Schools and hobby clubs teach robotics on small cars that students program themselves. They need a two-wheel robot car chassis, sold as a kit, that carries the user's own batteries, controller and sensors. It runs indoors on dry, hard floors, forwards and backwards, and crosses tape and tile joints. Students lean on it while they plug in leads. They also replace worn wheels by hand and worn drives with common hobby spares.

The maker is a mid-sized educational-kit firm with machining, sheet-metal, woodworking, plastics and assembly shops, and the trade's usual suppliers of castings, extrusions, motors, bearings, fasteners and electronics.

| Target or limit | Value |
|---|---|
| Volume | 5,000 kits a year |
| Works cost | €9 a kit, tools spread over four years |
| Size, ready to drive | at most 160 × 140 × 80 mm |
| Bare mass | at most 250 g |
| Payload | 0.4 kg, also up a 10° slope |
| Speed at 6 V, wheels unloaded | 0.55 m/s |
| Turning round | within a 270 mm circle |
| Floor step | 1 mm |
| Hand on the deck, at its middle or over the axle | 50 N |
| Supply | 3 to 6 V; two reversible outputs, 0.8 A each, for keyed two-pole plugs of 2.5 mm pitch |
| Battery block | 58 × 32 × 30 mm |
| Controller board | four M3 holes, 26 × 44 mm |
| Sensor bar | two M3 holes, 68 mm apart |
| Hobby drive's bolt face | two 3.2 mm holes, 17.5 mm apart, 20.5 mm ahead of the wheel axis |
| Hobby wheel's shaft | 5.4 mm round, 3.7 mm over two flats, 8.5 mm long |

## Design

## What the slope and the hand ask

With 205 g of chassis and 0.4 kg of payload, the 10° slope pulls back with 0.605 × 9.81 × sin 10° = 1.03 N. Rolling resistance at an assumed 3% adds 0.18 N, and I allow 0.05 N for the third support. On 70 mm wheels that is 1.26 × 0.035 / 2 = 0.022 N m per wheel.

A 50 N hand over the axle, plus about 3.3 N of weight there, puts 26.7 N on each wheel. This sizes the clamps and axles.

## Turning, and standing low

| Choice | Taken | Alternative | Why it loses |
|---|---|---|---|
| Steering | one motor per wheel | one driven axle, steered front | at 30° of lock and the same 90 mm wheelbase it sweeps about 460 mm |
| Third support | rolling ball | fixed skid | at friction 0.3 it adds 0.8 N; slope and skid then exceed the 1.43 N of running thrust |
| | | swivel wheel | fork and wheel must fit in 17 mm |
| Drives | on top of the deck | under it | the caster grows from 16.5 to about 49 mm and the payload rises |
| Motor | lengthwise | across, behind the gearbox | 25 mm of motor on each side fills the battery's place |

The axle stands at x = 21 mm from the deck's rear edge and the ball at 111. Spinning about the axle's middle, the front corners sweep 2 × √(109² + 47.5²) = 238 mm.

The drives end near x = 74. Board holes follow at 78 and 104 and sensor holes at 117, which leads to a deck of 130 × 95 mm. The battery block stands on the clamp feet, between screw heads 38.4 mm apart.

## Forty-eight to one

A bought size 130 brushed motor runs at 7,200 rpm free. The wheel needs 0.55 / (π × 0.070) = 2.5 turns a second, or 150 rpm, so the ratio is 48: 24/9 × 36/12 × 32/16 × 30/10. The first mesh is a crown gear, because the motor lies square to the axle. The other gears alternate between the axle line and a fixed pin 12 mm ahead.

The motor stalls at 2.9 mN m. At 60% gear efficiency the wheel gets 2.9 × 48 × 0.6 = 84 mN m, taken as 0.08 N m; the running rating is 0.025. The slope takes about 0.22 A, and a stall 0.55 A.

The last mesh carries 80 / 9 = 8.9 N at stall. It has module 0.6 and 25° teeth; the others have module 0.5. The output gear's roots see 8.9 / (2.25 × 0.6 × 0.37) = 18 MPa. Nylon and acetal alternate, so no gear runs on its own material.

## A wheel outside its bearings

The output shaft runs on a 7 mm journal in the outer case half. A 3 mm steel spindle pressed into it runs in the inner half. The wheel's middle lies 9.6 mm beyond the outer bearing, which takes about 26.7 × 30.6 / 21 = 39 N under the hand. The flatted shaft's root sees 26.7 × 9 / 10.4 = 23 MPa.

The spindle's end bears on a cap in the case, so pushing a wheel on does not load the gears. Four short crush ribs hold the wheel; I estimate 45 N to fit or remove it.

## A ball in 17 mm

A 13 mm ball meets a 1 mm step at 32° and needs 0.63 × 2.6 = 1.6 N to climb it. An 8 mm ball would need 2.3 N. The ball rolls on 77 balls of 2 mm in a hardened cup. Only those near the pole bear; the others return through a wider band round the ball's sides.

## Deck and clamps

Composite panel has 0.5 mm aluminium skins on a 3 mm polyethylene core. It weighs 68 g, as 2 mm aluminium sheet would, but bends over four times less, core shear aside. Solid 4 mm aluminium would weigh 135 g.

The clamp is a 1.2 mm angle of HC500LA, a cold-rolled sheet steel that yields at 500 MPa. At its screw row, 37.5 mm inboard of the wheel, it sees 26.7 × 37.5 / 4.94 = 203 MPa. The upright has only 9.5 mm of steel left at its eye and notches. Without help from the gearbox that steel sees 26.7 × 31.3 / 2.28 = 367 MPa; at 1.0 mm this would be 528. S235 yields at 235, and a sheet of it thick enough for this would push the lower motor bolt's head, now 0.4 mm clear, against a deck screw's. Four motor holes in a square and a notch in each side let one clamp serve both hands. The gearbox has no hand either. The cost aim decides this: mirrored parts would need second tools.

## Materials and processes

| Piece | Material | Process and its demand |
|---|---|---|
| Deck core, skins | LDPE, aluminium 3003 | bought laminated, routed and drilled in one set-up; no bonding here |
| Clamps | HC500LA steel | progressive die, bent across the rolling direction, zinc plated; holes clear of the bend |
| Case halves, hubs | ABS | injection moulded; thin walls, draft |
| Crown, second gear | acetal | injection moulded; gate sunk below the face |
| Pinion, first gear, output shaft | PA6 | injection moulded; pinion gated into a tooth's end, the others below the face |
| Motor strap | TPU | injection moulded; side cores for the eyes |
| Tyres | natural rubber | compression moulded |
| Caster base | DC01 | drawn, pierced, zinc plated |
| Ball seat | DC01 | drawn, case hardened |
| Caster dome | PP | injection moulded |

At 10,000 a year for each paired part, moulds and dies repay themselves better than machining each piece. Motors, pins, balls, fasteners, plugs and clips are bought.

## Wiring, assembly and service

Each motor's red and black 24 AWG leads run inboard and ahead through a clip at x = 83. Over 40 mm stays free, including the keyed plug at the end. Red goes to opposite tags on the two motors, so one polarity drives both wheels ahead.

Gears drop into the inner case half; the outer half closes on two screws. The motor slides into the neck and the strap hooks on. Each drive is bolted to its clamp, then the clamps to the deck, with spring washers because the core creeps. The caster is filled, crimped shut and screwed on. Wheels go on next, then the leads are soldered and clipped. For service, a wheel pulls off with a thumb behind the gearbox, and a drive comes off on its clamp with two deck screws. Its two bolts are undone afterwards, because a deck screw's head blocks the lower one.

## Check against the brief

| Target | Verdict |
|---|---|
| 5,000 a year | met: repeat pieces come from moulds, dies or one router program, and 250 working days ask only 20 kits each |
| €9 | not costed; unhanded drives and clamps and ready-laminated panel serve it, but parts, assembly, eleven moulds and the dies for three pieces, spread over 20,000 kits, must still be added up |
| Size | met: 144 × 127 × 70 mm, within 160 × 140 × 80 |
| 250 g | met by estimate: 205 g |
| 0.4 kg up 10° | to be tested: the estimated 0.022 of 0.025 N m rests on assumed drag, and the grip needs friction of 0.4 to 0.5 |
| 0.55 m/s unloaded | missed by whatever the gears drag: 150 rpm gives just 0.55 m/s, before gear drag. The motor needs a faster winding, chosen once that drag is measured; its stall current will rise and must stay under 0.8 A |
| 270 mm circle | met: 238 mm |
| 1 mm step | to be tested; the dome clears the floor by 2 mm, but the climb needs tyre friction of about 0.5 and briefly 0.03 N m per wheel, above the running rating |
| 50 N hand | to be tested; the clamp's upright sees 367 MPa against a yield of 500, but that is an average over its width. The axle lies 11.75 mm behind the clamp's middle, and the clamp is still to be checked for this off-centre load. At the deck's middle the skins see 50 × 44 × 46 / 90 / 146 = 8 MPa and yield at about 145; the caster then takes some 27 N, which the test must include |
| Supply, plugs | met at stall by the present motor, with 0.55 A per output, and to be checked with the new one; missed in a sudden reversal at full speed, which can briefly draw about 1 A, and more with the faster winding, so programs must pause first. Students will forget, so I ask the buyer whether the outputs bear that peak; if not, each motor needs a series resistor, which costs stall torque and speed, so the winding must be chosen with it in place |
| Battery, board, sensor | met: holes for board (26 × 44 mm) and sensor bar (68 mm), room for the battery, 38.4 mm wide and 68 mm long up to the motor leads, open above; the user must strap or tape the battery down |
| Hobby drive and shaft | drive met: 3.2 mm clamp holes, 17.5 mm apart and 20.5 mm ahead of the axle. The shaft is 8.5 mm long and has its 5.4 and 3.7 mm at the root, but draft takes 0.16 mm off by the tip, so the grip of bought wheels is to be tested |
| Wheel change by hand | to be tested; moulding spread could move the 45 N widely |

Some weak spots stay open. The bearing play lets each wheel rock about 0.5° each way; if the car wanders on trial, the bores must be closer. There is no brake or clutch, so what the gears bear when a student forces a wheel is to be worked out, and a clutch added if that is too little. The low caster suits only clean, hard floors, and the brief doesn't promise clean ones: it must be tried with dust and hair, and given a wiper at the dome's lip if it clogs.

The model below still has the present motor, and leads without resistors. Release waits for the new winding, the costing, the clamp's check under off-centre load, the gears' limit, the buyer's answer on reversing and every test named above.

design.py (build123d, millimetres) builds the pieces and their assembly, and ends with product, the parts list, where each made piece names the folder of its shop programs. Its other words: bodies: what moves as one, the first standing still; joins: how the copies of a body hold; joints: a tree, each at 0 in the pose drawn; flexible: thin and springy; rattles: tumbles in a closed room; couples: gears, screws, belts and cables; rolls: how it runs on the floor; rocks: how it rocks; cables: drawn only; order: each copy with the way it comes from, and how far; show: about six seconds of the product at work; slack: loose by nature, but captive; along: threaded on before the wire is fixed; carries: the load of its use; yearly: how many are made in a year; spec: the ratings, loads, sizes and flows of such a product; drives: what moves each axis; tools: tool points with their payload. Part 1 of 2:

FILE: design.py
"""Two-wheel robot car chassis: composite deck, two 48:1 gear motors on clamps, two wheels, one ball caster."""
import math

from build123d import *


# ---- Deck. Its frame: x forward from the rear edge, y across, z = 0 on the caster's face, motors below.
DECK_L, DECK_W, DECK_T = 130, 95, 4
SKIN_T = 0.5  # cut in one set-up from aluminium composite panel, which is sold hot-laminated; each layer stands as a piece
CORE_T = DECK_T - 2 * SKIN_T
EDGE_BREAK = 0.2  # takes the burr off the skins' outer edges
M3, M3_CLEAR = 3, 3.2
ROW_Y = 22  # the two rows of clamp holes
SPARE_PAIRS = [(78, ROW_Y), (104, ROW_Y), (117, 34)]  # x, y of the holes for boards and sensors
AXLE_X, AXLE_RISE = 21, 13.8  # the axle stands AXLE_RISE off the motor face
AXLE_Z = -DECK_T - AXLE_RISE
CASE_Y, WHEEL_Y = 38.2, 59.5  # middle planes of gear case and wheel
CASTER_X = 111
WHEEL_TURN = {"left": 42, "right": -15}  # of each wheel about its outward axis
NUT_TURN = [-20, -14, -20, 6]  # where the square nuts come tight

# ---- Gear case. Its frame: origin on the axle at the seam, x toward the motor, z toward the wheel.
DRAFT, CORE_DRAFT = 1, 0.55  # degrees: walls; bores and the wheel's seat
CASE_REAR, CASE_FRONT, CASE_H, CASE_HALF, CASE_WALL = 11.2, 26, 22.5, 9.4, 1.2
CASE_ROOM = CASE_HALF - CASE_WALL
CASE_CORNER, CASE_EDGE = 4, 0.4
NECK_END, NECK_R, NECK_HALF = 38, 11.1, 8.6
TAB_L, TAB_W, TAB_HALF, TAB_HOLE = 5, 5, 1.5, 2.5  # rear tab
NUB_D, NUB_H = 4.4, 1.8
HOOK_X, HOOK_L, HOOK_W, HOOK_H = 29.5, 3.5, 4.5, 1.9
MOUNT_X, MOUNT_PITCH, MOUNT_HOLE, MOUNT_BOSS = 20.5, 17.5, 3.2, 5.4  # BO gear motor's bolt holes
SCREW_X, SCREW_Y, SCREW_BOSS = 23, 4.9, 5.8  # case screws
SCREW_D, SCREW_L, SCREW_CLEAR, SCREW_PILOT, SCREW_HEAD, SCREW_SINK = 2, 14, 2.2, 1.6, 4.1, 2.4
PEG_AT, PEG_D, PEG_H, PEG_BOSS = 8.4, 1.6, 2.5, 3.6  # pegs in the rear corners
CORING_X, CORING_Y, CORING_D, CORING_L = 24, 8.9, 1.8, 7.5  # blind holes that thin the corners
PIN_D, PIN_L, PIN_KNURL, PIN_BOSS = 2, 18, 3.5, 4.4  # the fixed pin of crown and second gear
PIN_TOP = PIN_L - CASE_ROOM
AXLE_D, AXLE_L, AXLE_KNURL, AXLE_BOSS, GREASE_HOLE = 3, 20, 4.5, 5.6, 1.2  # the output shaft's steel spindle and its bearing in the inner half
FIN_T, FIN_L, POST_D, POST_X = 0.8, 7, 2, 18.3  # fins brace the spindle's bearing; the post backs the crown under its mesh
RUN, PIN_PLAY = 0.2, 0.15  # running play between mouldings, and on a ground pin
FLOAT, THRUST, LEAD_IN = 0.15, 0.1, 0.3  # end float of a loose gear, play at a thrust face, chamfer of mouths
AXLE_TOP = AXLE_L + THRUST - CASE_HALF
CRUSH, CRUSH_W = 0.1, 0.6  # how far a crush rib, as moulded, stands into its shaft, and its width
PIN_PRESS, PINION_PRESS = 0.015, 0.03  # interference, besides knurl and ribs
SLIP, TIP_ROOM = 0.05, 0.7  # play of a bore that only locates; room under a tapping screw's point

# ---- Gears: 24/9 x 36/12 x 32/16 x 30/10 = 48
MODULE, PRESSURE, LAST_MODULE, LAST_PRESSURE = 0.5, 20, 0.6, 25  # the last mesh has stouter teeth: 18 MPa at the wheel's roots when it stalls
DEDENDUM, ROOT_ROUND, THINNING = 1.35, 0.35, 0.07  # the first two in modules
Z_MOTOR, Z_CROWN, Z_SMALL, Z_LARGE, Z_MID_PINION, Z_MID_WHEEL, Z_LAST_PINION, Z_OUTPUT = 9, 24, 12, 36, 16, 32, 10, 30
TEETH = {  # module, pressure angle, shift, addendum; long teeth stay in mesh with the bores' play
    Z_MOTOR: (MODULE, PRESSURE, 0.3, 0.9),
    Z_SMALL: (MODULE, PRESSURE, 0.3, 1), Z_LARGE: (MODULE, PRESSURE, -0.3, 1.1),
    Z_MID_PINION: (MODULE, PRESSURE, 0.15, 1), Z_MID_WHEEL: (MODULE, PRESSURE, -0.15, 1.1),
    Z_LAST_PINION: (LAST_MODULE, LAST_PRESSURE, 0.2, 0.95), Z_OUTPUT: (LAST_MODULE, LAST_PRESSURE, -0.2, 1.05)}
CENTRES = MODULE * (Z_SMALL + Z_LARGE) / 2  # from the axle to the front pin
CROWN_BACK, CROWN_ROOT, CROWN_TIP, CROWN_TOP = -4.3, -3, -1.95, 1.4  # levels along the pins
CROWN_FLANKS = [(5.9, 0.54, 0.24), (7.1, 0.85, 0.13)]  # radius, half width at root and tip of a face tooth
FIRST_LEVELS = (-1.1, 1.1, 5.2)  # underside, top of the wheel, top of the pinion
SECOND_LEVELS = (3.45, 4.95, 7.9)
OUTPUT_LEVELS = (5.65, SECOND_LEVELS[2])  # 0.7 over the second gear's wheel, of which float and tilt can take 0.4
CROWN_HUB, FIRST_HUB, THRUST_TOP = SECOND_LEVELS[0] - THRUST, OUTPUT_LEVELS[0] - FLOAT, CASE_ROOM - THRUST  # plain thrust faces
NEST_DEPTH = 0.8  # the first gear lies centred on the bearing's boss until the spindle goes in
DIMPLE_D, DIMPLE_DEPTH, GATE_D, GATE_STUB = 3.2, 0.4, 1.8, 0.3  # each gear's gate is sunk, so that its stub stays under the face
GATE_AT = {"crown": 3.8, "first": 5.5, "second": 3.8, "output": 6}  # from the axis, clear of thrust faces and teeth
PINION_Z, PINION_L = 5.4, 4  # along the motor's shaft
JOURNAL_D, JOURNAL_END, BEARING_D, BEARING_H = 7, 12.3, 9.6, 2.3
SHAFT_D, SHAFT_FLATS, SHAFT_L, SHAFT_PILOT = 5.4, 3.7, 8.5, 1.8  # BO double-flat shaft

# ---- Size 130 motor. Its frame: origin on the front face, z along the shaft, solder tags toward +y.
MOTOR_D, MOTOR_FLATS, MOTOR_L, CAN_L, CAN_T = 20, 15, 25, 20.5, 0.5
MOTOR_BOSS, FRONT_BOSS_H, REAR_BOSS, REAR_BOSS_H, MOTOR_SHAFT, MOTOR_SHAFT_L = 6, 1.6, 10, 2, 2, 9.5
MOTOR_FLAT = 0.7  # from the axis to the flat that drives the pinion
BUSH_D, BUSH_L, BUSH_Z = 4, 1.6, (-0.5, -26.6)
STACK_D, STACK_Z, STACK_L, POLE_W, AIR_GAP = 13, -13.5, 9, 2, 0.4
COMMUTATOR_D, COMMUTATOR_Z, COMMUTATOR_L = 3.6, -23.4, 6
TAG_X, TAG_Y, TAG_Z, BRUSH_T, BRUSH_W = 5.8, 10.5, -22, 0.2, 2
LANCE_Z, LANCE_L, LANCE_W, LANCE_TURN = -15.5, 2.5, 0.5, 42  # slits in the can's shoulders, beside the magnets' edges
CAN_TAB_W, CAN_TAB_L, CAN_TAB_PITCH = 1.5, 2, 3  # tabs that hold the end cap

# ---- Motor strap, in the gear case's frame
STRAP_T, STRAP_EYE_T, STRAP_BACK, STRAP_BEND, STRAP_RING = 1.1, 1.7, 2.2, 2, 13.5
STRAP_W, STRAP_EYE_W = 8.6, 13
STRAP_TIP, STRAP_EYE_END, STRAP_WAIST = 27, 35, 40
WINDOW_L, WINDOW_W = HOOK_L + 0.5, HOOK_W + 0.5
STRAP_STRETCH, EYE_STRETCH = 0.7, 0.5  # it is moulded this much short at the end cap and at the hooks, and so presses the motor home with over 10 N
MOTOR_BACK, WINDOW_X = CASE_FRONT + MOTOR_L - STRAP_STRETCH, HOOK_X + EYE_STRETCH
STRAP_END = MOTOR_BACK + STRAP_BACK

# ---- Motor clamp
CLAMP_T, CLAMP_BEND, CLAMP_W, CLAMP_H, CLAMP_FOOT, CLAMP_CORNER = 1.2, 1, 27, 27, 15, 1
CLAMP_EYE, FOOT_PITCH = 7, 15.5
CLAMP_X = AXLE_X + MOUNT_X - MOUNT_PITCH / 2
CLAMP_Y = CASE_Y - CASE_HALF
CLAMP_SCREW_L, MOTOR_BOLT_L, WASHER_T = 16, 25, 1  # spring washers keep the screws tight as the core creeps

# ---- Wheel. Its frame: z outward along the axle, z = 0 in the middle of the web.
TYRE_D, TYRE_W, TREAD_W = 70, 7.6, 6.8
TYRE_STRETCH = 1.6  # its bore is moulded this much under the rim; the tread is drawn as fitted
RIM_D, RIM_W, RIM_T, WEB_T = 63, 7.2, 1.2, 1.6
STEP_D, STEP_W, STEP_BLEND = 57, 3.6, 2
RIB_W, RIB_H = 2, 0.8  # keeps the tyre on
HOLES, HOLE_D, HOLE_CIRCLE = 8, 8, 35
BOSS_D, BOSS_TOP, RECESS_D, RECESS_DEPTH, CENTRE_HOLE = 19, 2.2, 5.5, 1.4, 2.8
SLEEVE_D, SOCKET_FLOOR, GUSSET_T = 9, -0.3, 1
SLEEVE_END = CASE_Y + JOURNAL_END - WHEEL_Y
GRIP_L = 3  # the crush ribs stand only at the socket's floor, so that the wheel goes on and off without bending case or clamp
MARK_D, MARK_CIRCLE, MARK_DEPTH = 3.5, 48, 0.15  # ejector pins' marks on the inner face

# ---- Caster. Its frame: the deck's, moved to the caster's axis.
BALL_D, DOME_D, DOME_H, DOME_MOUTH, DOME_WALL, DOME_SKIRT = 13, 30.5, 14.5, 11.4, 1.4, 3.2
BASE_T, BASE_BEND, BASE_H = 0.6, 1.2, 2.9
BASE_HOLE, BASE_STEP, BASE_STEP_D, BASE_FOOT_D, BASE_CIRCLE, BASE_TURN = 5, 0.7, 9, 14, 23.6, 60
SPIGOT_R = DOME_D / 2 - BASE_T
CASTER_SCREW_D, CASTER_SCREW_L, CASTER_PILOT, CASTER_BOSS, CASTER_CLEAR = 2.2, 13, 1.8, 5, 2.4
DOWEL_D, DOWEL_L, DOWEL_TURN, DOWEL_LUG = 2.3, 2.5, 115, 2.8  # two pegs on the dome fit base and deck one way only
BEAD_D, BEAD_STEP, BEAD_RINGS = 2, 16, (1, 6, 12, 16, 20, 22)  # small balls: degrees from ring to ring, counts
SEAT_T, LOAD_ANGLE, RELIEF_R = 0.6, 35, 9.5  # the seat bears to LOAD_ANGLE from the pole, then opens on this radius into the return way
SEAT_RISE, LIP_GAP = 1.5, 0.35  # the seat's rim over the ball's centre; the dome's lip off the ball
SEAT_R = BALL_D / 2 + BEAD_D
RETURN_R = RELIEF_R - (RELIEF_R - SEAT_R) * math.sin(math.radians(LOAD_ANGLE))  # the return way is 2.4 wide at the ball's equator
BALL_Z = BASE_T + BASE_STEP + math.sqrt((SEAT_R + SEAT_T) ** 2 - (BASE_HOLE / 2) ** 2)
SEAT_RIM = BALL_Z + SEAT_RISE

# ---- Motor leads
LEAD_D, PLUG_PITCH, PLUG_L, PLUG_W, PLUG_T = 1.3, 2.5, 7.8, 7.3, 4.2  # JST XH, two poles
CLIP_L, CLIP_PAD, CLIP_ARM_W, CLIP_ARM_T = 10, 1.4, 5, 0.8
CLIP_AT, BOW_AT, PLUG_AT = (83, 10), (94, 22), (106, 35)  # x, y: ahead of the battery's bay, then out between the board's spacers


def polar(radius, degrees):
    return radius * math.cos(math.radians(degrees)), radius * math.sin(math.radians(degrees))


BASE = (Align.CENTER, Align.CENTER, Align.MIN)
TOP = (Align.CENTER, Align.CENTER, Align.MAX)
MOUNT_SPOTS = [(MOUNT_X, s * MOUNT_PITCH / 2) for s in (1, -1)]
SCREW_SPOTS = [(SCREW_X, s * SCREW_Y) for s in (1, -1)]
CORING_SPOTS = [(CORING_X, s * CORING_Y) for s in (1, -1)]
PEG_SPOTS = [(-PEG_AT, s * PEG_AT) for s in (1, -1)]
CLAMP_HOLES = [(CLAMP_X + i * FOOT_PITCH / 2, s * ROW_Y) for s in (-1, 1) for i in (-1, 1)]
BASE_SPOTS = [polar(BASE_CIRCLE / 2, turn) for turn in range(BASE_TURN, 360, 120)]
DOWEL_SPOTS = [polar(BASE_CIRCLE / 2, s * DOWEL_TURN) for s in (1, -1)]
CASTER_HOLES = [(CASTER_X + x, y) for x, y in BASE_SPOTS]
DOWEL_HOLES = [(CASTER_X + x, y) for x, y in DOWEL_SPOTS]
DECK_HOLES = {M3_CLEAR: CLAMP_HOLES + [(x, s * y) for x, y in SPARE_PAIRS for s in (-1, 1)], CASTER_CLEAR: CASTER_HOLES + DOWEL_HOLES}


def lean(height, degrees=DRAFT):
    """How far a drafted wall moves over that height."""
    return height * math.tan(math.radians(degrees))


def level(z):
    return Plane.XY.offset(z)


def half_section(*points):
    """A section for revolving about z, from (r, z) corners; a third number rounds that corner."""
    with BuildSketch() as section:
        Polygon(*[p[:2] for p in points], align=None)
        for r, z, radius in (p for p in points if len(p) == 3):
            fillet(section.vertices().sort_by_distance((r, z, 0))[0], radius)
    return Plane.XZ * section.sketch


def mouth(x, y, z, diameter, into):
    """The cone that chamfers a bore's mouth at level z; into: +1 if the bore runs up from there."""
    radii = (diameter / 2 + LEAD_IN, diameter / 2 - LEAD_IN)
    return Solid.make_cone(*radii, 2 * LEAD_IN, Plane((x, y, z), z_dir=(0, 0, into)))


def flatted(diameter, flats):
    """A circle with two flats, which face along y."""
    with BuildSketch() as outline:
        Circle(diameter / 2)
        Rectangle(diameter + 1, flats, mode=Mode.INTERSECT)
    return outline.sketch


def crush_rib(wall, start, end, taper=0):
    """A rib up a bore's wall, with a ramp at its start; it stands CRUSH into a shaft whose face lies at x = wall."""
    reach = wall - CRUSH
    with BuildPart() as rib:
        for z, crest in ((start, reach + 3 * CRUSH), (start + 1, reach - lean(1, taper)), (end, reach - lean(end - start, taper))):
            with BuildSketch(level(z)):
                Polygon((crest, -CRUSH), (crest + 3 * CRUSH, -CRUSH_W / 2), (crest + 3 * CRUSH, CRUSH_W / 2), (crest, CRUSH), align=None)
        loft(ruled=True)
    return rib.part


# ---------------------------------------------------------------- deck and clamps

def deck_layer(thickness):
    with BuildPart() as layer:
        with BuildSketch():
            Rectangle(DECK_L, DECK_W, align=(Align.MIN, Align.CENTER))
            for diameter, spots in DECK_HOLES.items():
                with Locations(*spots):
                    Circle(diameter / 2, mode=Mode.SUBTRACT)
        extrude(amount=thickness)
    return layer.part


def make_deck_core():
    return deck_layer(CORE_T)


def make_deck_skin():
    sheet = deck_layer(SKIN_T)
    with BuildPart() as skin:
        add(sheet)
        chamfer(skin.faces().sort_by(Axis.Z)[-1].outer_wire().edges(), EDGE_BREAK)
    return skin.part


def make_motor_clamp():
    """An angle for either hand: foot on z = 0 toward -y, the gear case against its face y = 0."""
    with BuildPart() as clamp:
        with BuildSketch(Plane.YZ) as angle:
            Polygon((0, 0), (0, CLAMP_H), (-CLAMP_T, CLAMP_H), (-CLAMP_T, CLAMP_T), (-CLAMP_FOOT, CLAMP_T), (-CLAMP_FOOT, 0), align=None)
            fillet(angle.vertices().sort_by_distance((0, 0, 0))[0], CLAMP_BEND + CLAMP_T)
            fillet(angle.vertices().sort_by_distance((-CLAMP_T, CLAMP_T, 0))[0], CLAMP_BEND)
        extrude(amount=CLAMP_W / 2, both=True)
        fillet(clamp.edges().filter_by(Axis.Y).group_by(Axis.Z)[-1] + clamp.edges().filter_by(Axis.Z).group_by(Axis.Y)[0], CLAMP_CORNER)
        with BuildSketch(Plane.XZ):
            with Locations((0, AXLE_RISE)):
                Circle(CLAMP_EYE / 2)  # clears the nub
                with GridLocations(MOUNT_PITCH, MOUNT_PITCH, 2, 2):
                    Circle(M3_CLEAR / 2)
                with GridLocations(CLAMP_W, 0, 2, 1):
                    SlotCenterToCenter(CLAMP_W - 2 * (CLAMP_X - AXLE_X), CLAMP_EYE)  # clears the cap of the spindle's bearing
        extrude(amount=CLAMP_T, mode=Mode.SUBTRACT)
        with BuildSketch():
            with Locations((0, ROW_Y - CLAMP_Y)), GridLocations(FOOT_PITCH, 0, 2, 1):
                Circle(M3_CLEAR / 2)
        extrude(amount=CLAMP_T, mode=Mode.SUBTRACT)
    return clamp.part


# ---------------------------------------------------------------- gear case and strap

def neck_form(start, end, radius, height, taper):
    """Half of a flatted cylinder along x; its ends are drafted."""
    with BuildPart() as form:
        with BuildSketch():
            with Locations(((start + end) / 2, 0)):
                Rectangle(end - start, 3 * radius)
        extrude(amount=height, taper=taper)
        Cylinder(radius, 4 * end, rotation=(0, 90, 0), mode=Mode.INTERSECT)
    return form.part


def motor_seat():
    """The room for the motor's can, open at the neck's end."""
    return neck_form(CASE_FRONT - lean(MOTOR_FLATS / 2 - 1), NECK_END + 1, (MOTOR_D + RUN) / 2, (MOTOR_FLATS + RUN) / 2, DRAFT)


def gear_room():
    """The room for the gears at the seam, between the bosses of pegs, bolts and screws."""
    with BuildSketch() as room:
        with Locations((CASE_WALL - CASE_REAR, 0)):
            Rectangle(CASE_REAR + CASE_FRONT - 2 * CASE_WALL, CASE_H - 2 * CASE_WALL, align=(Align.MIN, Align.CENTER))
        for s in (1, -1):
            with Locations((-PEG_AT - PEG_BOSS / 2, s * (PEG_AT + PEG_BOSS / 2))):
                RectangleRounded(2 * PEG_BOSS, 2 * PEG_BOSS, PEG_BOSS / 2, mode=Mode.SUBTRACT)
            with Locations((CASE_FRONT, s * MOUNT_PITCH / 2)):
                Rectangle(2 * (CASE_FRONT - MOUNT_X), 2 * (MOUNT_PITCH / 2 - SCREW_Y), mode=Mode.SUBTRACT)
        with Locations(*MOUNT_SPOTS):
            Circle(MOUNT_BOSS / 2, mode=Mode.SUBTRACT)
        with Locations(*SCREW_SPOTS):
            Circle(SCREW_BOSS / 2, mode=Mode.SUBTRACT)
    return room.sketch


def case_half():
    """What both halves share: box, neck, hook, rear tab, nub and bolt holes."""
    neck = neck_form(CASE_FRONT - CASE_WALL, NECK_END, NECK_R, NECK_HALF, DRAFT)
    seat = motor_seat()
    with BuildPart() as half:
        with BuildSketch() as outline:
            with Locations((-CASE_REAR, 0)):
                Rectangle(CASE_REAR + CASE_FRONT, CASE_H, align=(Align.MIN, Align.CENTER))
            fillet(outline.vertices().group_by(Axis.X)[0], CASE_CORNER)
        extrude(amount=CASE_HALF, taper=DRAFT)
        fillet(half.edges().group_by(Axis.Z)[-1].filter_by(lambda e: e.center().X < MOUNT_X), CASE_EDGE)
        add(neck)
        with BuildSketch() as tab:
            with Locations((-CASE_REAR - TAB_L, 0)):
                Rectangle(TAB_L + CASE_WALL, TAB_W, align=(Align.MIN, Align.CENTER))
            fillet(tab.vertices().group_by(Axis.X)[0], 1)
            with Locations((-CASE_REAR - TAB_L / 2, 0)):
                Circle(TAB_HOLE / 2, mode=Mode.SUBTRACT)
        extrude(amount=TAB_HALF)
        with BuildSketch(Plane.XZ):  # the strap rides up the ramp and drops behind the hook
            Polygon((HOOK_X, NECK_HALF), (HOOK_X + HOOK_L, NECK_HALF), (HOOK_X + 1, NECK_HALF + HOOK_H), (HOOK_X, NECK_HALF + HOOK_H), align=None)
        extrude(amount=HOOK_W / 2, both=True)
        with Locations((CENTRES, 0, CASE_HALF)):
            Cone(NUB_D / 2, NUB_D / 2 - lean(NUB_H, 3), NUB_H, align=BASE)
        extrude(gear_room(), amount=CASE_ROOM, taper=DRAFT, mode=Mode.SUBTRACT)
        add(seat, mode=Mode.SUBTRACT)
        with BuildSketch(Plane.YZ.offset(CENTRES)):  # pilot for the motor's boss
            Circle((MOTOR_BOSS + RUN / 2) / 2)
        extrude(amount=NECK_END - CENTRES, mode=Mode.SUBTRACT)
        with Locations(*MOUNT_SPOTS):
            Cone(MOUNT_HOLE / 2 + lean(CASE_HALF, CORE_DRAFT), MOUNT_HOLE / 2, CASE_HALF, align=BASE, mode=Mode.SUBTRACT)
        with Locations(*CORING_SPOTS):
            Cone(CORING_D / 2, CORING_D / 2 - lean(CORING_L, CORE_DRAFT), CORING_L, align=BASE, mode=Mode.SUBTRACT)
    return half.part


def make_inner_case():
    """The half against the clamp, with the axle's inner bearing, the gear pin's boss and the screw heads."""
    shell = case_half()
    axle_top, crown_top = FLOAT - FIRST_LEVELS[0] - NEST_DEPTH, THRUST - CROWN_BACK
    fin_top = axle_top + NEST_DEPTH + 1
    with BuildPart() as fin:
        for z, length in ((fin_top, AXLE_BOSS / 2 + 0.3), (CASE_ROOM, FIN_L)):
            with BuildSketch(level(z)):
                Rectangle(length, FIN_T + lean(z - fin_top), align=(Align.MIN, Align.CENTER))
        loft()
    with BuildPart() as case:
        add(shell)
        with PolarLocations(0, 3, start_angle=90, angular_range=270):
            add(fin.part)
        for x, top, diameter in ((0, axle_top, AXLE_BOSS), (CENTRES, crown_top, PIN_BOSS), (POST_X, crown_top, POST_D)):
            with Locations((x, 0, top)):
                Cone(diameter / 2, diameter / 2 + lean(CASE_ROOM - top), CASE_ROOM - top, align=BASE)
        with Locations((0, 0, CASE_HALF)):  # the cap takes the spindle's end thrust, so that none passes through the gears
            Cone(AXLE_BOSS / 2, AXLE_BOSS / 2 - lean(CASE_WALL, 3), CASE_WALL, align=BASE)
            Cylinder(GREASE_HOLE / 2, CASE_WALL, align=BASE, mode=Mode.SUBTRACT)
        for x, top, floor, bore in ((0, axle_top, CASE_HALF, AXLE_D + PIN_PLAY), (CENTRES, crown_top, CASE_ROOM, PIN_D - PIN_PRESS)):
            with Locations((x, 0, top)):
                Cylinder(bore / 2, floor - top, align=BASE, mode=Mode.SUBTRACT)
            add(mouth(x, 0, top, bore, 1), mode=Mode.SUBTRACT)
        with Locations(*SCREW_SPOTS):
            Cone(SCREW_CLEAR / 2 + lean(CASE_HALF, CORE_DRAFT), SCREW_CLEAR / 2, CASE_HALF, align=BASE, mode=Mode.SUBTRACT)
            with Locations((0, 0, CASE_HALF)):
                Cylinder(SCREW_HEAD / 2, SCREW_SINK, align=TOP, mode=Mode.SUBTRACT)
        with Locations(*PEG_SPOTS):
            Cone((PEG_D + RUN / 2) / 2, (PEG_D + RUN / 2) / 2 + lean(CASE_HALF, CORE_DRAFT), CASE_HALF, align=BASE, mode=Mode.SUBTRACT)
        add([mouth(x, y, 0, PEG_D + RUN / 2, 1) for x, y in PEG_SPOTS], mode=Mode.SUBTRACT)
    return case.part


def make_outer_case():
    """The half toward the wheel, with the axle's outer bearing."""
    shell = case_half()
    with BuildPart() as case:
        add(shell)
        with Locations((0, 0, CASE_HALF)):
            Cone(BEARING_D / 2, BEARING_D / 2 - lean(BEARING_H, 3), BEARING_H, align=BASE)
        Cylinder((JOURNAL_D + RUN) / 2, CASE_HALF + BEARING_H, align=BASE, mode=Mode.SUBTRACT)
        add(mouth(0, 0, CASE_ROOM, JOURNAL_D + RUN, 1), mode=Mode.SUBTRACT)
        with Locations((CENTRES, 0)):
            Cylinder((PIN_D + SLIP) / 2, PIN_TOP + RUN, align=BASE, mode=Mode.SUBTRACT)
        add(mouth(CENTRES, 0, CASE_ROOM, PIN_D + SLIP, 1), mode=Mode.SUBTRACT)
        with Locations(*SCREW_SPOTS):
            Cylinder(SCREW_PILOT / 2, SCREW_L + SCREW_SINK - CASE_HALF + TIP_ROOM, align=BASE, mode=Mode.SUBTRACT)
        add([mouth(x, y, 0, SCREW_PILOT, 1) for x, y in SCREW_SPOTS], mode=Mode.SUBTRACT)
        with Locations(*PEG_SPOTS):
            Cylinder(PEG_D / 2, PEG_H, align=TOP)
            with Locations((0, 0, CASE_HALF)):
                Cone(CORING_D / 2 - lean(CORING_L, CORE_DRAFT), CORING_D / 2, CORING_L, align=TOP, mode=Mode.SUBTRACT)
        chamfer(case.edges().group_by(Axis.Z)[0], LEAD_IN)
    return case.part


def strap_inside(x):
    """The legs touch the neck's end and splay toward their tips."""
    return NECK_HALF + lean(NECK_END - x)


def strap_plan():
    """The strap seen along the axle: a band that widens to an eye."""
    widths = ((STRAP_TIP, STRAP_EYE_W), (STRAP_EYE_END, STRAP_EYE_W), (STRAP_WAIST, STRAP_W), (STRAP_END, STRAP_W))
    edge = [(x, width / 2 - lean(x - STRAP_TIP, CORE_DRAFT)) for x, width in widths]
    with BuildSketch() as plan:
        Polygon(*[(x, -y) for x, y in edge], *edge[::-1], align=None)
    return plan.sketch


def make_motor_strap():
    """An elastic U with a ring round the end cap's boss; its two thick eyes hang on the hooks and hold the motor in the neck."""
    inner_corner = (MOTOR_BACK, strap_inside(MOTOR_BACK))
    outer_corner, *leg = [(x, strap_inside(x) + t) for x, t in ((STRAP_END, STRAP_T), (STRAP_WAIST, STRAP_T), (STRAP_EYE_END, STRAP_EYE_T), (STRAP_TIP, STRAP_EYE_T))]
    with BuildPart() as strap:
        with BuildSketch(Plane.XZ) as bow:
            Polygon((STRAP_TIP, strap_inside(STRAP_TIP)), inner_corner, (MOTOR_BACK, 0), (STRAP_END, 0), outer_corner, *leg, align=None)
            fillet(bow.vertices().sort_by_distance(inner_corner)[0], STRAP_BEND)
            fillet(bow.vertices().sort_by_distance(outer_corner)[0], STRAP_BEND + STRAP_T)
            mirror(about=Plane.XZ)
        extrude(amount=STRAP_EYE_W, both=True)
        extrude(strap_plan(), amount=CASE_H, both=True, mode=Mode.INTERSECT)
        with Locations((WINDOW_X, 0)):
            Box(WINDOW_L, WINDOW_W, CASE_H, align=(Align.MIN, Align.CENTER, Align.CENTER), mode=Mode.SUBTRACT)
        with BuildSketch(Plane.YZ.offset(MOTOR_BACK)):
            Circle(STRAP_RING / 2)
        extrude(amount=STRAP_BACK)
        with BuildSketch(Plane.YZ.offset(MOTOR_BACK)):
            Circle((REAR_BOSS + RUN) / 2)
        extrude(amount=STRAP_BACK, mode=Mode.SUBTRACT)
    return strap.part


# ---------------------------------------------------------------- gears

def tip_radius(teeth):
    module, _, shift, addendum = TEETH[teeth]
    return module * (teeth / 2 + addendum + shift)


def gear_outline(teeth, z):
    """Involute teeth with round roots at level z, the first one on +x."""
    module, degrees, shift, _ = TEETH[teeth]
    pressure, pitch = math.radians(degrees), module * teeth / 2
    base, root, tip = pitch * math.cos(pressure), pitch - module * (DEDENDUM - shift), tip_radius(teeth)
    involute = lambda a: math.tan(a) - a
    thick = module * (math.pi / 2 + 2 * shift * math.tan(pressure)) - THINNING
    half = lambda r: math.degrees(thick / (2 * pitch) + involute(pressure) - involute(math.acos(min(1, base / r))))
    heel = root + ROOT_ROUND * module
    foot = max(base, heel)
    flank, step = (foot, (foot + tip) / 2, tip), 360 / teeth
    with BuildLine() as tooth:
        for s in (-1, 1):
            ThreePointArc(*[polar(r, s * half(r)) for r in flank])
            if heel < foot:
                Line(polar(heel, s * half(foot)), polar(foot, s * half(foot)))
        Line(polar(tip, -half(tip)), polar(tip, half(tip)))
        ThreePointArc(polar(heel, half(foot)), polar(root, step / 2), polar(heel, step - half(foot)))
    with BuildSketch() as outline:
        make_face([edge.rotate(Axis.Z, k * step) for k in range(teeth) for edge in tooth.edges()])
    return level(z) * outline.sketch


def pin_bore(low, high, pin):
    """A running bore with a chamfer at each end."""
    r, edge = (pin + PIN_PLAY) / 2, LEAD_IN / 2
    return half_section((0, low), (r + edge, low), (r, low + edge), (r, high - edge), (r + edge, high), (0, high))


def gate_dimple(gear, z):
    """The hollow round the gate's stub in a gear's underside, at level z."""
    with BuildPart() as dimple:
        with Locations((GATE_AT[gear], 0, z + DIMPLE_DEPTH)):
            Cone(DIMPLE_D / 2, DIMPLE_D / 2 - DIMPLE_DEPTH / 2, DIMPLE_DEPTH, align=TOP)
            Cylinder(GATE_D / 2, GATE_STUB, align=TOP, mode=Mode.SUBTRACT)
    return dimple.part


def make_motor_pinion():
    ribs = [Rot(0, 0, turn) * crush_rib(MOTOR_SHAFT / 2, LEAD_IN / 2, PINION_L) for turn in (120, 240)]
    with BuildPart() as pinion:
        extrude(gear_outline(Z_MOTOR, 0), amount=PINION_L)
        with BuildSketch():  # D bore, pressed up to the shoulder of the shaft's flat; two ribs grip even if it is moulded wide
            Circle((MOTOR_SHAFT - PINION_PRESS) / 2)
            with Locations((MOTOR_FLAT - PINION_PRESS / 2, 0)):
                Rectangle(MOTOR_SHAFT, MOTOR_SHAFT, align=(Align.MIN, Align.CENTER), mode=Mode.SUBTRACT)
        extrude(amount=PINION_L, mode=Mode.SUBTRACT)
        chamfer(pinion.faces().sort_by(Axis.Z)[0].inner_wires()[0].edges(), LEAD_IN / 2)
        add(ribs)
    return pinion.part


def make_crown_gear():
    """Face teeth turn the drive through 90 degrees; its own pinion stands in their middle."""
    with BuildPart() as tooth:
        for radius, root, tip in CROWN_FLANKS:
            with BuildSketch(Plane.YZ.offset(radius)):
                Polygon((-root, CROWN_ROOT), (root, CROWN_ROOT), (tip, CROWN_TIP), (-tip, CROWN_TIP), align=None)
        loft(ruled=True)
    with BuildPart() as crown:
        with BuildSketch(level(CROWN_BACK)):
            Circle(CROWN_FLANKS[-1][0] + 0.1)
        extrude(amount=CROWN_ROOT - CROWN_BACK)
        with PolarLocations(0, Z_CROWN):
            add(tooth.part)
        extrude(gear_outline(Z_SMALL, CROWN_ROOT), amount=CROWN_TOP - CROWN_ROOT)
        with Locations((0, 0, CROWN_TOP)):  # spaces the second gear above the motor's pinion
            Cone(PIN_BOSS / 2, PIN_BOSS / 2 - lean(CROWN_HUB - CROWN_TOP), CROWN_HUB - CROWN_TOP, align=BASE)
        revolve(pin_bore(CROWN_BACK, CROWN_HUB, PIN_D), mode=Mode.SUBTRACT)
        add(gate_dimple("crown", CROWN_BACK), mode=Mode.SUBTRACT)
    return crown.part


def make_first_gear():
    """Compound gear, loose on the axle's spindle."""
    low, step, high = FIRST_LEVELS
    with BuildPart() as gear:
        extrude(gear_outline(Z_LARGE, low), amount=step - low)
        extrude(gear_outline(Z_MID_PINION, step), amount=high - step)
        with Locations((0, 0, high)):
            Cylinder(AXLE_BOSS / 2, FIRST_HUB - high, align=BASE)
        with Locations((0, 0, low)):
            Cone(AXLE_BOSS / 2 + RUN + LEAD_IN, AXLE_BOSS / 2 + RUN, NEST_DEPTH, align=BASE, mode=Mode.SUBTRACT)
        revolve(pin_bore(low + NEST_DEPTH, FIRST_HUB, AXLE_D), mode=Mode.SUBTRACT)
        add(gate_dimple("first", low), mode=Mode.SUBTRACT)
    return gear.part


def make_second_gear():
    """Compound gear, loose on the front pin."""
    low, step, high = SECOND_LEVELS
    with BuildPart() as gear:
        extrude(gear_outline(Z_MID_WHEEL, low), amount=step - low)
        extrude(gear_outline(Z_LAST_PINION, step), amount=high - step)
        with Locations((0, 0, high)):
            Cylinder(PIN_BOSS / 2, THRUST_TOP - high, align=BASE)
        revolve(pin_bore(low, THRUST_TOP, PIN_D), mode=Mode.SUBTRACT)
        add(gate_dimple("second", low), mode=Mode.SUBTRACT)
    return gear.part


def make_output_shaft():
    """Last gear, thrust collar, journal and double-flat shaft in one moulding. The spindle pressed into it runs in the inner case half."""
    low, high = OUTPUT_LEVELS
    collar, end = THRUST_TOP, JOURNAL_END + SHAFT_L
    with BuildPart() as shaft:
        extrude(gear_outline(Z_OUTPUT, low), amount=high - low)
        revolve(half_section((0, high), (BEARING_D / 2, high), (BEARING_D / 2, collar), (JOURNAL_D / 2, collar), (JOURNAL_D / 2, JOURNAL_END - LEAD_IN), (JOURNAL_D / 2 - LEAD_IN, JOURNAL_END), (0, JOURNAL_END)))
        extrude(level(JOURNAL_END) * flatted(SHAFT_D, SHAFT_FLATS), amount=SHAFT_L, taper=CORE_DRAFT)
        chamfer(shaft.edges().group_by(Axis.Z)[-1], LEAD_IN)
        with Locations((0, 0, low)):
            Cylinder((AXLE_D - PIN_PRESS) / 2, AXLE_TOP - low, align=BASE, mode=Mode.SUBTRACT)
        add([mouth(0, 0, low, AXLE_D - PIN_PRESS, 1), gate_dimple("output", low)], mode=Mode.SUBTRACT)
        with Locations((0, 0, end)):  # pilot for an optional wheel screw
            Cylinder(SHAFT_PILOT / 2, SHAFT_L - 2, align=TOP, mode=Mode.SUBTRACT)
    return shaft.part


# ---------------------------------------------------------------- wheel

def make_wheel_hub():
    rim, lip, web, boss = RIM_D / 2, RIM_D / 2 - RIM_T, WEB_T / 2, BOSS_D / 2
    draft = lean(RIM_W / 2)
    outer_rim = [(STEP_D / 2 - 1, web, STEP_BLEND), (STEP_D / 2, STEP_W / 2, 0.5), (lip, STEP_W / 2), (lip + draft, RIM_W / 2, 0.3), (rim - draft, RIM_W / 2, 0.3), (rim, RIB_W / 2), (rim + RIB_H, RIB_W / 2 - 0.2)]
    inner_rim = [(r, -z, *rest) for r, z, *rest in outer_rim[::-1]]
    hollow, sleeve = BOSS_TOP - WEB_T, SLEEVE_D / 2
    with BuildPart() as gusset:
        with BuildSketch(Plane.XZ):
            Polygon((sleeve - 0.5, hollow), (sleeve - 0.5, -4), (boss - 1, -web), (boss - 1, hollow), align=None)
        extrude(amount=GUSSET_T, both=True)
        with BuildSketch(level(hollow)):
            Rectangle(BOSS_D, GUSSET_T)
        extrude(amount=-5, taper=DRAFT, mode=Mode.INTERSECT)
    rib_start = SOCKET_FLOOR - GRIP_L
    rib = crush_rib(SHAFT_FLATS / 2 - lean(rib_start - SLEEVE_END, CORE_DRAFT), rib_start, SOCKET_FLOOR, CORE_DRAFT)
    ribs = [Rot(0, 0, turn) * Pos(0, y, 0) * rib for turn in (90, 270) for y in (-SHAFT_D / 4, SHAFT_D / 4)]
    with BuildPart() as hub:
        revolve(half_section(
            (CENTRE_HOLE / 2, BOSS_TOP - RECESS_DEPTH), (RECESS_D / 2, BOSS_TOP - RECESS_DEPTH), (RECESS_D / 2 + lean(RECESS_DEPTH), BOSS_TOP),
            (boss - 0.5, BOSS_TOP, 0.6), (boss, web, 0.5), *outer_rim, *inner_rim,
            (boss - 1.3, -web, 0.5), (boss - 1.8, hollow, 0.4), (sleeve + lean(hollow - SLEEVE_END), hollow), (sleeve, SLEEVE_END, 0.4), (CENTRE_HOLE / 2, SLEEVE_END)))
        with PolarLocations(0, 4, start_angle=45):
            add(gusset.part)
        with PolarLocations(HOLE_CIRCLE / 2, HOLES):
            Cylinder(HOLE_D / 2, RIM_W, mode=Mode.SUBTRACT)
        with Locations((0, 0, -web)), PolarLocations(MARK_CIRCLE / 2, HOLES, start_angle=-180 / HOLES):
            Cylinder(MARK_D / 2, MARK_DEPTH, align=BASE, mode=Mode.SUBTRACT)
        socket = flatted(SHAFT_D + SLIP, SHAFT_FLATS + SLIP)  # for the BO double-flat shaft: the flats drive, four crush ribs grip
        extrude(level(SLEEVE_END) * socket, amount=SOCKET_FLOOR - SLEEVE_END, taper=CORE_DRAFT, mode=Mode.SUBTRACT)
        chamfer(hub.faces().sort_by(Axis.Z)[0].inner_wires()[0].edges(), LEAD_IN)
        add(ribs)
    return hub.part


def make_tyre():
    bore, tread = (RIM_D - TYRE_STRETCH) / 2, TYRE_D / 2
    side = [(tread, TREAD_W / 2, 0.6), (RIM_D / 2 + 0.6, TYRE_W / 2, 1), (bore, RIM_W / 2 - 0.4), (bore, RIB_W / 2), (bore + RIB_H, RIB_W / 2 - 0.2)]
    with BuildPart() as tyre:
        revolve(half_section(*side, *[(r, -z, *rest) for r, z, *rest in side[::-1]]))
    return tyre.part


# ---------------------------------------------------------------- caster

def pan_line(depth, top):
    """The base's section from the axis out and up to the level top, at that depth under its inner face."""
    floor, wall = BASE_T - depth, SPIGOT_R + depth
    return [(0, floor + BASE_STEP), (BASE_STEP_D / 2, floor + BASE_STEP, 3), (BASE_FOOT_D / 2, floor, 3), (wall, floor, BASE_BEND + depth), (wall, top)]


def make_caster_base():
    """A shallow pan. The seat nests in the hole of its raised middle, and its rim grips the dome's spigot."""
    with BuildPart() as base:
        revolve(half_section(*pan_line(0, BASE_H), *pan_line(BASE_T, BASE_H)[::-1]))
        Hole(BASE_HOLE / 2)
        with Locations(*BASE_SPOTS, *DOWEL_SPOTS):
            Hole(CASTER_CLEAR / 2)
    return base.part


def seat_section(depth, top):
    """The room in the seat, grown by depth, from the pole up to the level top: bearing sphere, relief and upright wall."""
    pole, bearing = Vector(0, BALL_Z), LOAD_ANGLE - 90
    with BuildSketch() as section:
        with BuildLine():
            bed = CenterArc(pole, SEAT_R + depth, -90, LOAD_ANGLE)
            relief = CenterArc(pole + polar(SEAT_R - RELIEF_R, bearing), RELIEF_R + depth, bearing, -bearing)
            Polyline(relief @ 1, (RETURN_R + depth, top), (0, top), bed @ 0)
        make_face()
    return Plane.XZ * section.sketch


def make_ball_seat():
    """A drawn cup, shut in between base and dome. The small balls bear only round its pole; they roll off into the wider
    band above, and go back there unloaded, round the main ball's sides, to where they came in."""
    with BuildPart() as seat:
        revolve(seat_section(SEAT_T, SEAT_RIM))
        revolve(seat_section(0, SEAT_RIM), mode=Mode.SUBTRACT)
    return seat.part


def make_caster_dome():
    """The cover. Its lip keeps the ball in and roofs the return way; three bosses centre the seat and take the screws, and two pegs clock it."""
    skirt, roof, opening, inside = DOME_D / 2, DOME_H - DOME_WALL, DOME_MOUTH / 2, DOME_D / 2 - DOME_WALL
    lip, ledge, pilot = BALL_D / 2 + LIP_GAP, SEAT_RIM + RUN, CASTER_SCREW_L - DECK_T + TIP_ROOM
    nest, spigot_end = RETURN_R + SEAT_T + RUN / 2, BASE_T + BASE_BEND
    lip_line = [(opening, BALL_Z + math.sqrt(lip ** 2 - opening ** 2)), (math.sqrt(lip ** 2 - (ledge - BALL_Z) ** 2), ledge)]
    with BuildPart() as dome:
        revolve(half_section(
            (skirt, DOME_SKIRT), (skirt - 0.4, 7.2, 16), (skirt - 3.5, DOME_H - 0.4, 4.5), (opening + 2, DOME_H), (opening, DOME_H),
            *lip_line, (nest, ledge), (nest + lean(ledge - BASE_T, CORE_DRAFT), BASE_T),
            (SPIGOT_R - BASE_BEND, BASE_T), (SPIGOT_R, spigot_end), (SPIGOT_R, DOME_SKIRT)))
        with BuildPart(mode=Mode.SUBTRACT):
            revolve(half_section((0, 0), (skirt, 0), (skirt, spigot_end), (inside, spigot_end), (inside - 0.3, 7, 8), (skirt - 4.4, roof - 0.4, 0.8),
                                 (nest + 0.1, roof - 0.4), (nest, ledge), (0, ledge)))
            with BuildSketch():  # bosses and lugs run out into the wall
                with PolarLocations(BASE_CIRCLE / 2 + 2, 3, start_angle=BASE_TURN):
                    SlotCenterToCenter(4, CASTER_BOSS)
                with PolarLocations(BASE_CIRCLE / 2, 2, start_angle=DOWEL_TURN, angular_range=360 - 2 * DOWEL_TURN, endpoint=True):
                    Rectangle(8, DOWEL_LUG)
            extrude(amount=DOME_H, taper=-CORE_DRAFT, mode=Mode.SUBTRACT)
        with Locations(*[(x, y, BASE_T) for x, y in DOWEL_SPOTS]):
            Cylinder(DOWEL_D / 2, DOWEL_L, align=TOP)
        chamfer(dome.edges().group_by(Axis.Z)[0], LEAD_IN)
        with Locations(*BASE_SPOTS):
            Cone(CASTER_PILOT / 2, CASTER_PILOT / 2 - lean(pilot, CORE_DRAFT), pilot, align=BASE, mode=Mode.SUBTRACT)
        add([mouth(x, y, BASE_T, CASTER_PILOT, 1) for x, y in BASE_SPOTS], mode=Mode.SUBTRACT)
    return dome.part


# ---------------------------------------------------------------- the bought motor

def can_tabs():
    """Two tabs on each round side of the can, which lie in notches of the end cap."""
    with BuildSketch(level(-CAN_L)) as tabs:
        with GridLocations(0, CAN_TAB_PITCH, 1, 2):
            Rectangle(2 * MOTOR_D, CAN_TAB_W)
        Circle(MOTOR_D / 2, mode=Mode.INTERSECT)
        Circle(MOTOR_D / 2 - CAN_T, mode=Mode.SUBTRACT)
    return tabs.sketch


def make_motor_can():
    with BuildPart() as can:
        extrude(flatted(MOTOR_D, MOTOR_FLATS), amount=-CAN_L)
        fillet(can.edges().group_by(Axis.Z)[-1], 0.8)
        Cylinder(MOTOR_BOSS / 2, FRONT_BOSS_H, align=BASE)
        extrude(level(-CAN_T) * flatted(MOTOR_D - 2 * CAN_T, MOTOR_FLATS - 2 * CAN_T), amount=-CAN_L, mode=Mode.SUBTRACT)
        with Locations((0, 0, BUSH_Z[0])):
            Cylinder(BUSH_D / 2, BUSH_L, align=BASE, mode=Mode.SUBTRACT)
        Cylinder(MOTOR_SHAFT / 2 + 0.3, FRONT_BOSS_H, align=BASE, mode=Mode.SUBTRACT)
        extrude(can_tabs(), amount=-CAN_TAB_L)
        with Locations(*[Pos(0, 0, LANCE_Z) * Rot(0, 0, s * LANCE_TURN) for s in (1, -1)]):
            Box(2 * MOTOR_D, LANCE_W, LANCE_L, mode=Mode.SUBTRACT)
    return can.part


def make_motor_magnet():
    with BuildPart() as magnet:
        with BuildSketch(level(STACK_Z - 1.5)):
            Circle(MOTOR_D / 2 - CAN_T)
            Circle(STACK_D / 2 + AIR_GAP, mode=Mode.SUBTRACT)
            with Locations((STACK_D / 4, 0)):
                Rectangle(MOTOR_D, STACK_D - 1, align=(Align.MIN, Align.CENTER), mode=Mode.INTERSECT)
        extrude(amount=STACK_L + 3)
    return magnet.part


def make_motor_bush():
    with BuildPart() as bush:
        Cylinder(BUSH_D / 2, BUSH_L, align=BASE)
        Hole(MOTOR_SHAFT / 2 + 0.02)
    return bush.part


def brush_outline():
    """From the solder tag down to the leaf that bears on the commutator."""
    touch = COMMUTATOR_D / 2
    face = [(TAG_X, TAG_Y), (TAG_X, 5.5), (touch, 1.5), (touch, -1.5)]
    with BuildSketch() as leaf:
        Polygon(*face, (touch + BRUSH_T, -1.5), (touch + BRUSH_T, 1.4), (TAG_X + BRUSH_T, 5.4), (TAG_X + BRUSH_T, TAG_Y), align=None)
    return leaf.sketch


def make_motor_brush():
    with BuildPart() as brush:
        extrude(brush_outline(), amount=BRUSH_W / 2, both=True)
    return brush.part


def make_motor_cap():
    with BuildPart() as cap:
        extrude(level(-MOTOR_L) * flatted(MOTOR_D, MOTOR_FLATS), amount=MOTOR_L - CAN_L)
        fillet(cap.edges().group_by(Axis.Z)[0], 1.2)
        extrude(can_tabs(), amount=-CAN_TAB_L, mode=Mode.SUBTRACT)
        extrude(level(-CAN_L) * flatted(MOTOR_D - 2 * CAN_T, MOTOR_FLATS - 2 * CAN_T), amount=1.5)
        with Locations((0, 0, -MOTOR_L)):
            Cylinder(REAR_BOSS / 2, REAR_BOSS_H, align=TOP)
        extrude(level(1.2 - MOTOR_L) * flatted(MOTOR_D - 3, MOTOR_FLATS - 3), amount=CAN_L, mode=Mode.SUBTRACT)
        with Locations((0, 0, BUSH_Z[1])):
            Cylinder(BUSH_D / 2, CAN_L, align=BASE, mode=Mode.SUBTRACT)
            Cylinder(MOTOR_SHAFT / 2 + 0.3, REAR_BOSS_H, align=TOP, mode=Mode.SUBTRACT)
        with Locations((0, TAG_Y, TAG_Z)), GridLocations(2 * TAG_X + BRUSH_T, 0, 2, 1):
            Box(BRUSH_T, TAG_Y, BRUSH_W, align=(Align.CENTER, Align.MAX, Align.CENTER), mode=Mode.SUBTRACT)
    return cap.part


def make_motor_rotor():
    """Shaft, three-pole stack and the spacers that take its end float."""
    tail = -MOTOR_L - REAR_BOSS_H
    with BuildPart() as rotor:
        with BuildSketch(level(STACK_Z)):
            Circle(STACK_D / 2)
            Circle(STACK_D / 2 - 0.9, mode=Mode.SUBTRACT)
            with PolarLocations(STACK_D / 2, 3, start_angle=60):
                Rectangle(4, 1.8, mode=Mode.SUBTRACT)
            with PolarLocations(0, 3):
                Rectangle(STACK_D / 2 - 0.5, POLE_W, align=(Align.MIN, Align.CENTER))
            Circle(COMMUTATOR_D / 2)
        extrude(amount=STACK_L)
        with Locations((0, 0, tail)):
            Cylinder(MOTOR_SHAFT / 2, MOTOR_SHAFT_L - tail, align=BASE)
        with Locations((MOTOR_FLAT, 0, PINION_Z)):
            Box(MOTOR_SHAFT, MOTOR_SHAFT, MOTOR_SHAFT_L, align=(Align.MIN, Align.CENTER, Align.MIN), mode=Mode.SUBTRACT)
        for low, high in ((STACK_Z + STACK_L, BUSH_Z[0] - FLOAT), (BUSH_Z[1] + BUSH_L + FLOAT, STACK_Z)):
            with Locations((0, 0, low)):
                Cylinder(COMMUTATOR_D / 2 - 0.3, high - low, align=BASE)
    return rotor.part


def make_motor_winding():
    """One pole's coil."""
    with BuildPart() as coil:
        with BuildSketch(Plane.YZ.offset(COMMUTATOR_D / 2 + 0.2)):
            with Locations((0, STACK_Z + STACK_L / 2)):
                RectangleRounded(POLE_W + 3.6, STACK_L + 4, 2)
                Rectangle(POLE_W, STACK_L, mode=Mode.SUBTRACT)
        extrude(amount=2.7)
    return coil.part


def make_motor_commutator():
    """Three copper segments on a collar."""
    with BuildPart() as commutator:
        with Locations((0, 0, COMMUTATOR_Z)):
            Cylinder(COMMUTATOR_D / 2 - 0.02, COMMUTATOR_L, align=BASE)
            with PolarLocations(COMMUTATOR_D / 2, 3):
                Box(1, 0.2, COMMUTATOR_L, align=BASE, mode=Mode.SUBTRACT)
        with Locations((0, 0, COMMUTATOR_Z + COMMUTATOR_L)):
            Cylinder(COMMUTATOR_D - 0.6, 1, align=BASE)
        Hole(COMMUTATOR_D / 2 - 0.3, depth=MOTOR_L)
    return commutator.part


# ---------------------------------------------------------------- standard parts

def pan_screw(d, length, head_d, head_h, point, tip_d):
    with BuildPart() as screw:
        revolve(half_section((0, -length), (tip_d / 2, -length), (d / 2, point - length), (d / 2, 0), (head_d / 2, 0), (head_d / 2, head_h, head_h * 0.55), (0, head_h)))
        with BuildSketch(level(head_h)):  # cross recess
            Rectangle(head_d / 2, d / 5)
            Rectangle(d / 5, head_d / 2)
        extrude(amount=-head_h / 2, mode=Mode.SUBTRACT)
    return screw.part


def m3_screw(length):
    return pan_screw(M3, length, 5.6, 2.4, 0.35, 2.3)


def make_case_screw():
    return pan_screw(SCREW_D, SCREW_L, 3.8, 1.6, 1.6, 0.4)


def make_caster_screw():
    return pan_screw(CASTER_SCREW_D, CASTER_SCREW_L, 4.2, 1.8, 1.8, 0.4)


def make_spring_washer():
    """Drawn flat, as it lies under the head."""
    with BuildPart() as washer:
        Cylinder(5.6 / 2, WASHER_T, align=BASE)
        Hole(3.1 / 2)
        Box(5.6, 0.4, WASHER_T, align=(Align.MIN, Align.CENTER, Align.MIN), mode=Mode.SUBTRACT)
    return washer.part


def make_square_nut():
    with BuildPart() as nut:
        Box(5.5, 5.5, 1.8, align=BASE)
        chamfer(nut.edges().filter_by(Axis.Z), 0.25)
        chamfer(nut.edges().group_by(Axis.Z)[-1], 0.25)
        Hole(M3 / 2)
    return nut.part


def make_lock_nut():
    with BuildPart() as nut:
        with BuildSketch():
            RegularPolygon(5.5 / 2, 6, major_radius=False)
        extrude(amount=2.4)
        revolve(half_section((M3 / 2, 0), (2.7, 0), (3.3, 0.35), (3.3, 2.05), (2.7, 2.4), (M3 / 2, 2.4)), mode=Mode.INTERSECT)
        revolve(half_section((M3 / 2, 2.4), (2.6, 2.4), (2.2, 4), (M3 / 2, 4)))  # collar with the nylon ring
    return nut.part


def knurled_pin(diameter, length, knurl):
    with BuildPart() as pin:
        Cylinder(diameter / 2, length, align=BASE)
        chamfer(pin.edges().filter_by(GeomType.CIRCLE), diameter / 10)
        with PolarLocations(diameter / 2, 12):  # straight knurl; its crests stand 0.1 proud, bite into the bore and are drawn flush
            Box(0.15, 0.15, knurl, rotation=(0, 0, 45), align=BASE, mode=Mode.SUBTRACT)
    return pin.part


def make_gear_pin():
    return knurled_pin(PIN_D, PIN_L, PIN_KNURL)

def make_axle_spindle():
    return knurled_pin(AXLE_D, AXLE_L, AXLE_KNURL)


def make_ball(diameter):
    with BuildPart() as ball:
        Sphere(diameter / 2)
    return ball.part


def make_lead_plug():
    """Keyed two-pole housing, lying on z = 0; the leads enter at x = 0."""
    with BuildPart() as plug:
        Box(PLUG_L, PLUG_W, PLUG_T, align=(Align.MIN, Align.CENTER, Align.MIN))
        with Locations((PLUG_L, 0, PLUG_T)), GridLocations(0, PLUG_W - 2.5, 1, 2):
            Box(PLUG_L - 2, 0.8, 0.8, align=(Align.MAX, Align.CENTER, Align.MIN))
        with Locations((PLUG_L, 0, PLUG_T / 2)), GridLocations(0, PLUG_PITCH, 1, 2):
            Box(4, 1, 1, align=(Align.MAX, Align.CENTER, Align.CENTER), mode=Mode.SUBTRACT)
    return plug.part


def make_lead_clip():
    """A self-adhesive pad with a springy arm, drawn sprung open over two leads that run along x."""
    reach = LEAD_D + CLIP_ARM_T
    with BuildPart() as clip:
        with BuildSketch():
            RectangleRounded(CLIP_L, CLIP_L, 1)
        extrude(amount=CLIP_PAD)
        with BuildSketch(Plane.YZ):
            with Locations((0, CLIP_PAD)):
                Rectangle(2 * reach + RUN, reach, align=(Align.CENTER, Align.MIN))
            with Locations((CLIP_ARM_T / 2, CLIP_PAD)):
                Rectangle(2 * reach + RUN - CLIP_ARM_T, LEAD_D, align=(Align.CENTER, Align.MIN), mode=Mode.SUBTRACT)
        extrude(amount=CLIP_ARM_W / 2, both=True)
    return clip.part


# ---------------------------------------------------------------- places

NOSE = DECK_L - AXLE_X
TILT = math.degrees(math.atan2(AXLE_RISE, NOSE) + math.asin(TYRE_D / 2 / math.hypot(NOSE, AXLE_RISE)))
BALL_AHEAD, BALL_BELOW = CASTER_X - AXLE_X, BALL_Z - AXLE_Z
UPRIGHT = 180 + TILT + math.degrees(math.asin((TYRE_D - BALL_D) / 2 / math.hypot(BALL_AHEAD, BALL_BELOW)) - math.atan2(BALL_BELOW, BALL_AHEAD))
DECK = Pos(0, 0, TYRE_D / 2) * Rot(0, TILT, 0) * Pos(-AXLE_X, 0, -AXLE_Z)
CASTER = DECK * Pos(CASTER_X, 0, 0)
SIDES = {"left": -1, "right": 1}
FLIP = Rot(180, 0, 0)
CASE = {side: DECK * Pos(AXLE_X, s * CASE_Y, AXLE_Z) * Rot(-s * 90, 0, 0) for side, s in SIDES.items()}
MOTOR = {side: CASE[side] * Location(Plane((CASE_FRONT, 0, 0), x_dir=(0, 1, 0), z_dir=(-1, 0, 0))) for side in SIDES}
CLAMP = {side: DECK * Pos(CLAMP_X, s * CLAMP_Y, -DECK_T) * (Rot(0, 180, 0) if s > 0 else FLIP) for side, s in SIDES.items()}
# Clip, bow and plug have x along the leads.
CLIP, BOW, PLUG = ({side: DECK * Pos(x, s * y, -DECK_T) * Rot(0, 0, s * turn) * FLIP for side, s in SIDES.items()} for (x, y), turn in ((CLIP_AT, 0), (BOW_AT, 90), (PLUG_AT, 0)))
BEADS = [CASTER * Pos(0, 0, BALL_Z) * Rot(0, 0, 360 * k / count) * Rot(0, ring * BEAD_STEP, 0) * Pos(0, 0, BEAD_D / 2 - SEAT_R) for ring, count in enumerate(BEAD_RINGS) for k in range(count)]


def train(side):
    """Where the turning parts of one side stand, each tooth in its gap."""
    wheel = WHEEL_TURN[side]
    second = 180 / Z_LAST_PINION - wheel * Z_OUTPUT / Z_LAST_PINION
    first = 180 / Z_MID_PINION - second * Z_MID_WHEEL / Z_MID_PINION
    crown = 180 / Z_SMALL - first * Z_LARGE / Z_SMALL
    rotor = 90 - 180 / Z_MOTOR - crown * Z_CROWN / Z_MOTOR
    axle, front = CASE[side], CASE[side] * Pos(CENTRES, 0, 0)
    return {"output": axle * Rot(0, 0, wheel), "wheel": axle * Pos(0, 0, WHEEL_Y - CASE_Y) * Rot(0, 0, wheel), "second": front * Rot(0, 0, second),
            "first": axle * Rot(0, 0, first), "crown": front * Rot(0, 0, crown), "rotor": MOTOR[side] * Rot(0, 0, rotor)}


TRAIN = {side: train(side) for side in SIDES}

if __name__ == "__main__":
    skin, clamp, inner_case, outer_case, strap = make_deck_skin(), make_motor_clamp(), make_inner_case(), make_outer_case(), make_motor_strap()
    pinion, crown, first, second, output = make_motor_pinion(), make_crown_gear(), make_first_gear(), make_second_gear(), make_output_shaft()
    can, cap, magnet, bush, brush = make_motor_can(), make_motor_cap(), make_motor_magnet(), make_motor_bush(), make_motor_brush()
    rotor, winding, commutator = make_motor_rotor(), make_motor_winding(), make_motor_commutator()
    hub, tyre, bead, plug, pin, spindle = make_wheel_hub(), make_tyre(), make_ball(BEAD_D), make_lead_plug(), make_gear_pin(), make_axle_spindle()
    clamp_screw, motor_bolt, caster_screw = m3_screw(CLAMP_SCREW_L), m3_screw(MOTOR_BOLT_L), make_caster_screw()
    case_screw, square_nut, lock_nut, washer, clip = make_case_screw(), make_square_nut(), make_lock_nut(), make_spring_washer(), make_lead_clip()
    assembly = Compound(children=[
        DECK * Pos(0, 0, SKIN_T - DECK_T) * make_deck_core(),  # Deck core-1
        *[DECK * place * skin for place in (Pos(0, 0, SKIN_T - DECK_T) * FLIP, Pos(0, 0, -SKIN_T))],  # Deck skin
        *[CLAMP[side] * clamp for side in SIDES],  # Motor clamp
        *[DECK * Pos(x, y, -DECK_T - CLAMP_T) * FLIP * washer for x, y in CLAMP_HOLES],  # Spring washer
        *[DECK * Pos(x, y, -DECK_T - CLAMP_T - WASHER_T) * FLIP * clamp_screw for x, y in CLAMP_HOLES],  # Clamp screw
        *[DECK * Pos(x, y, 0) * Rot(0, 0, turn) * square_nut for (x, y), turn in zip(CLAMP_HOLES, NUT_TURN)],  # Square nut
        *[CASE[side] * Pos(x, y, -CASE_HALF - CLAMP_T) * FLIP * motor_bolt for side in SIDES for x, y in MOUNT_SPOTS],  # Motor bolt
        *[CASE[side] * Pos(x, y, CASE_HALF) * lock_nut for side in SIDES for x, y in MOUNT_SPOTS],  # Motor nut
        *[CASE[side] * FLIP * inner_case for side in SIDES],  # Inner case
        *[CASE[side] * outer_case for side in SIDES],  # Outer case
        *[CASE[side] * Pos(x, y, SCREW_SINK - CASE_HALF) * FLIP * case_screw for side in SIDES for x, y in SCREW_SPOTS],  # Case screw
        *[CASE[side] * Pos(CENTRES, 0, -CASE_ROOM) * pin for side in SIDES],  # Gear pin
        *[TRAIN[side]["crown"] * crown for side in SIDES],  # Crown gear
        *[TRAIN[side]["first"] * first for side in SIDES],  # First gear
        *[TRAIN[side]["second"] * second for side in SIDES],  # Second gear
        *[TRAIN[side]["output"] * output for side in SIDES],  # Output shaft
        *[TRAIN[side]["output"] * Pos(0, 0, AXLE_TOP) * FLIP * spindle for side in SIDES],  # Axle spindle
        *[TRAIN[side]["rotor"] * Pos(0, 0, PINION_Z) * pinion for side in SIDES],  # Motor pinion
        *[MOTOR[side] * can for side in SIDES],  # Motor can
        *[MOTOR[side] * cap for side in SIDES],  # Motor cap
        *[MOTOR[side] * Rot(0, 0, turn) * magnet for side in SIDES for turn in (0, 180)],  # Motor magnet
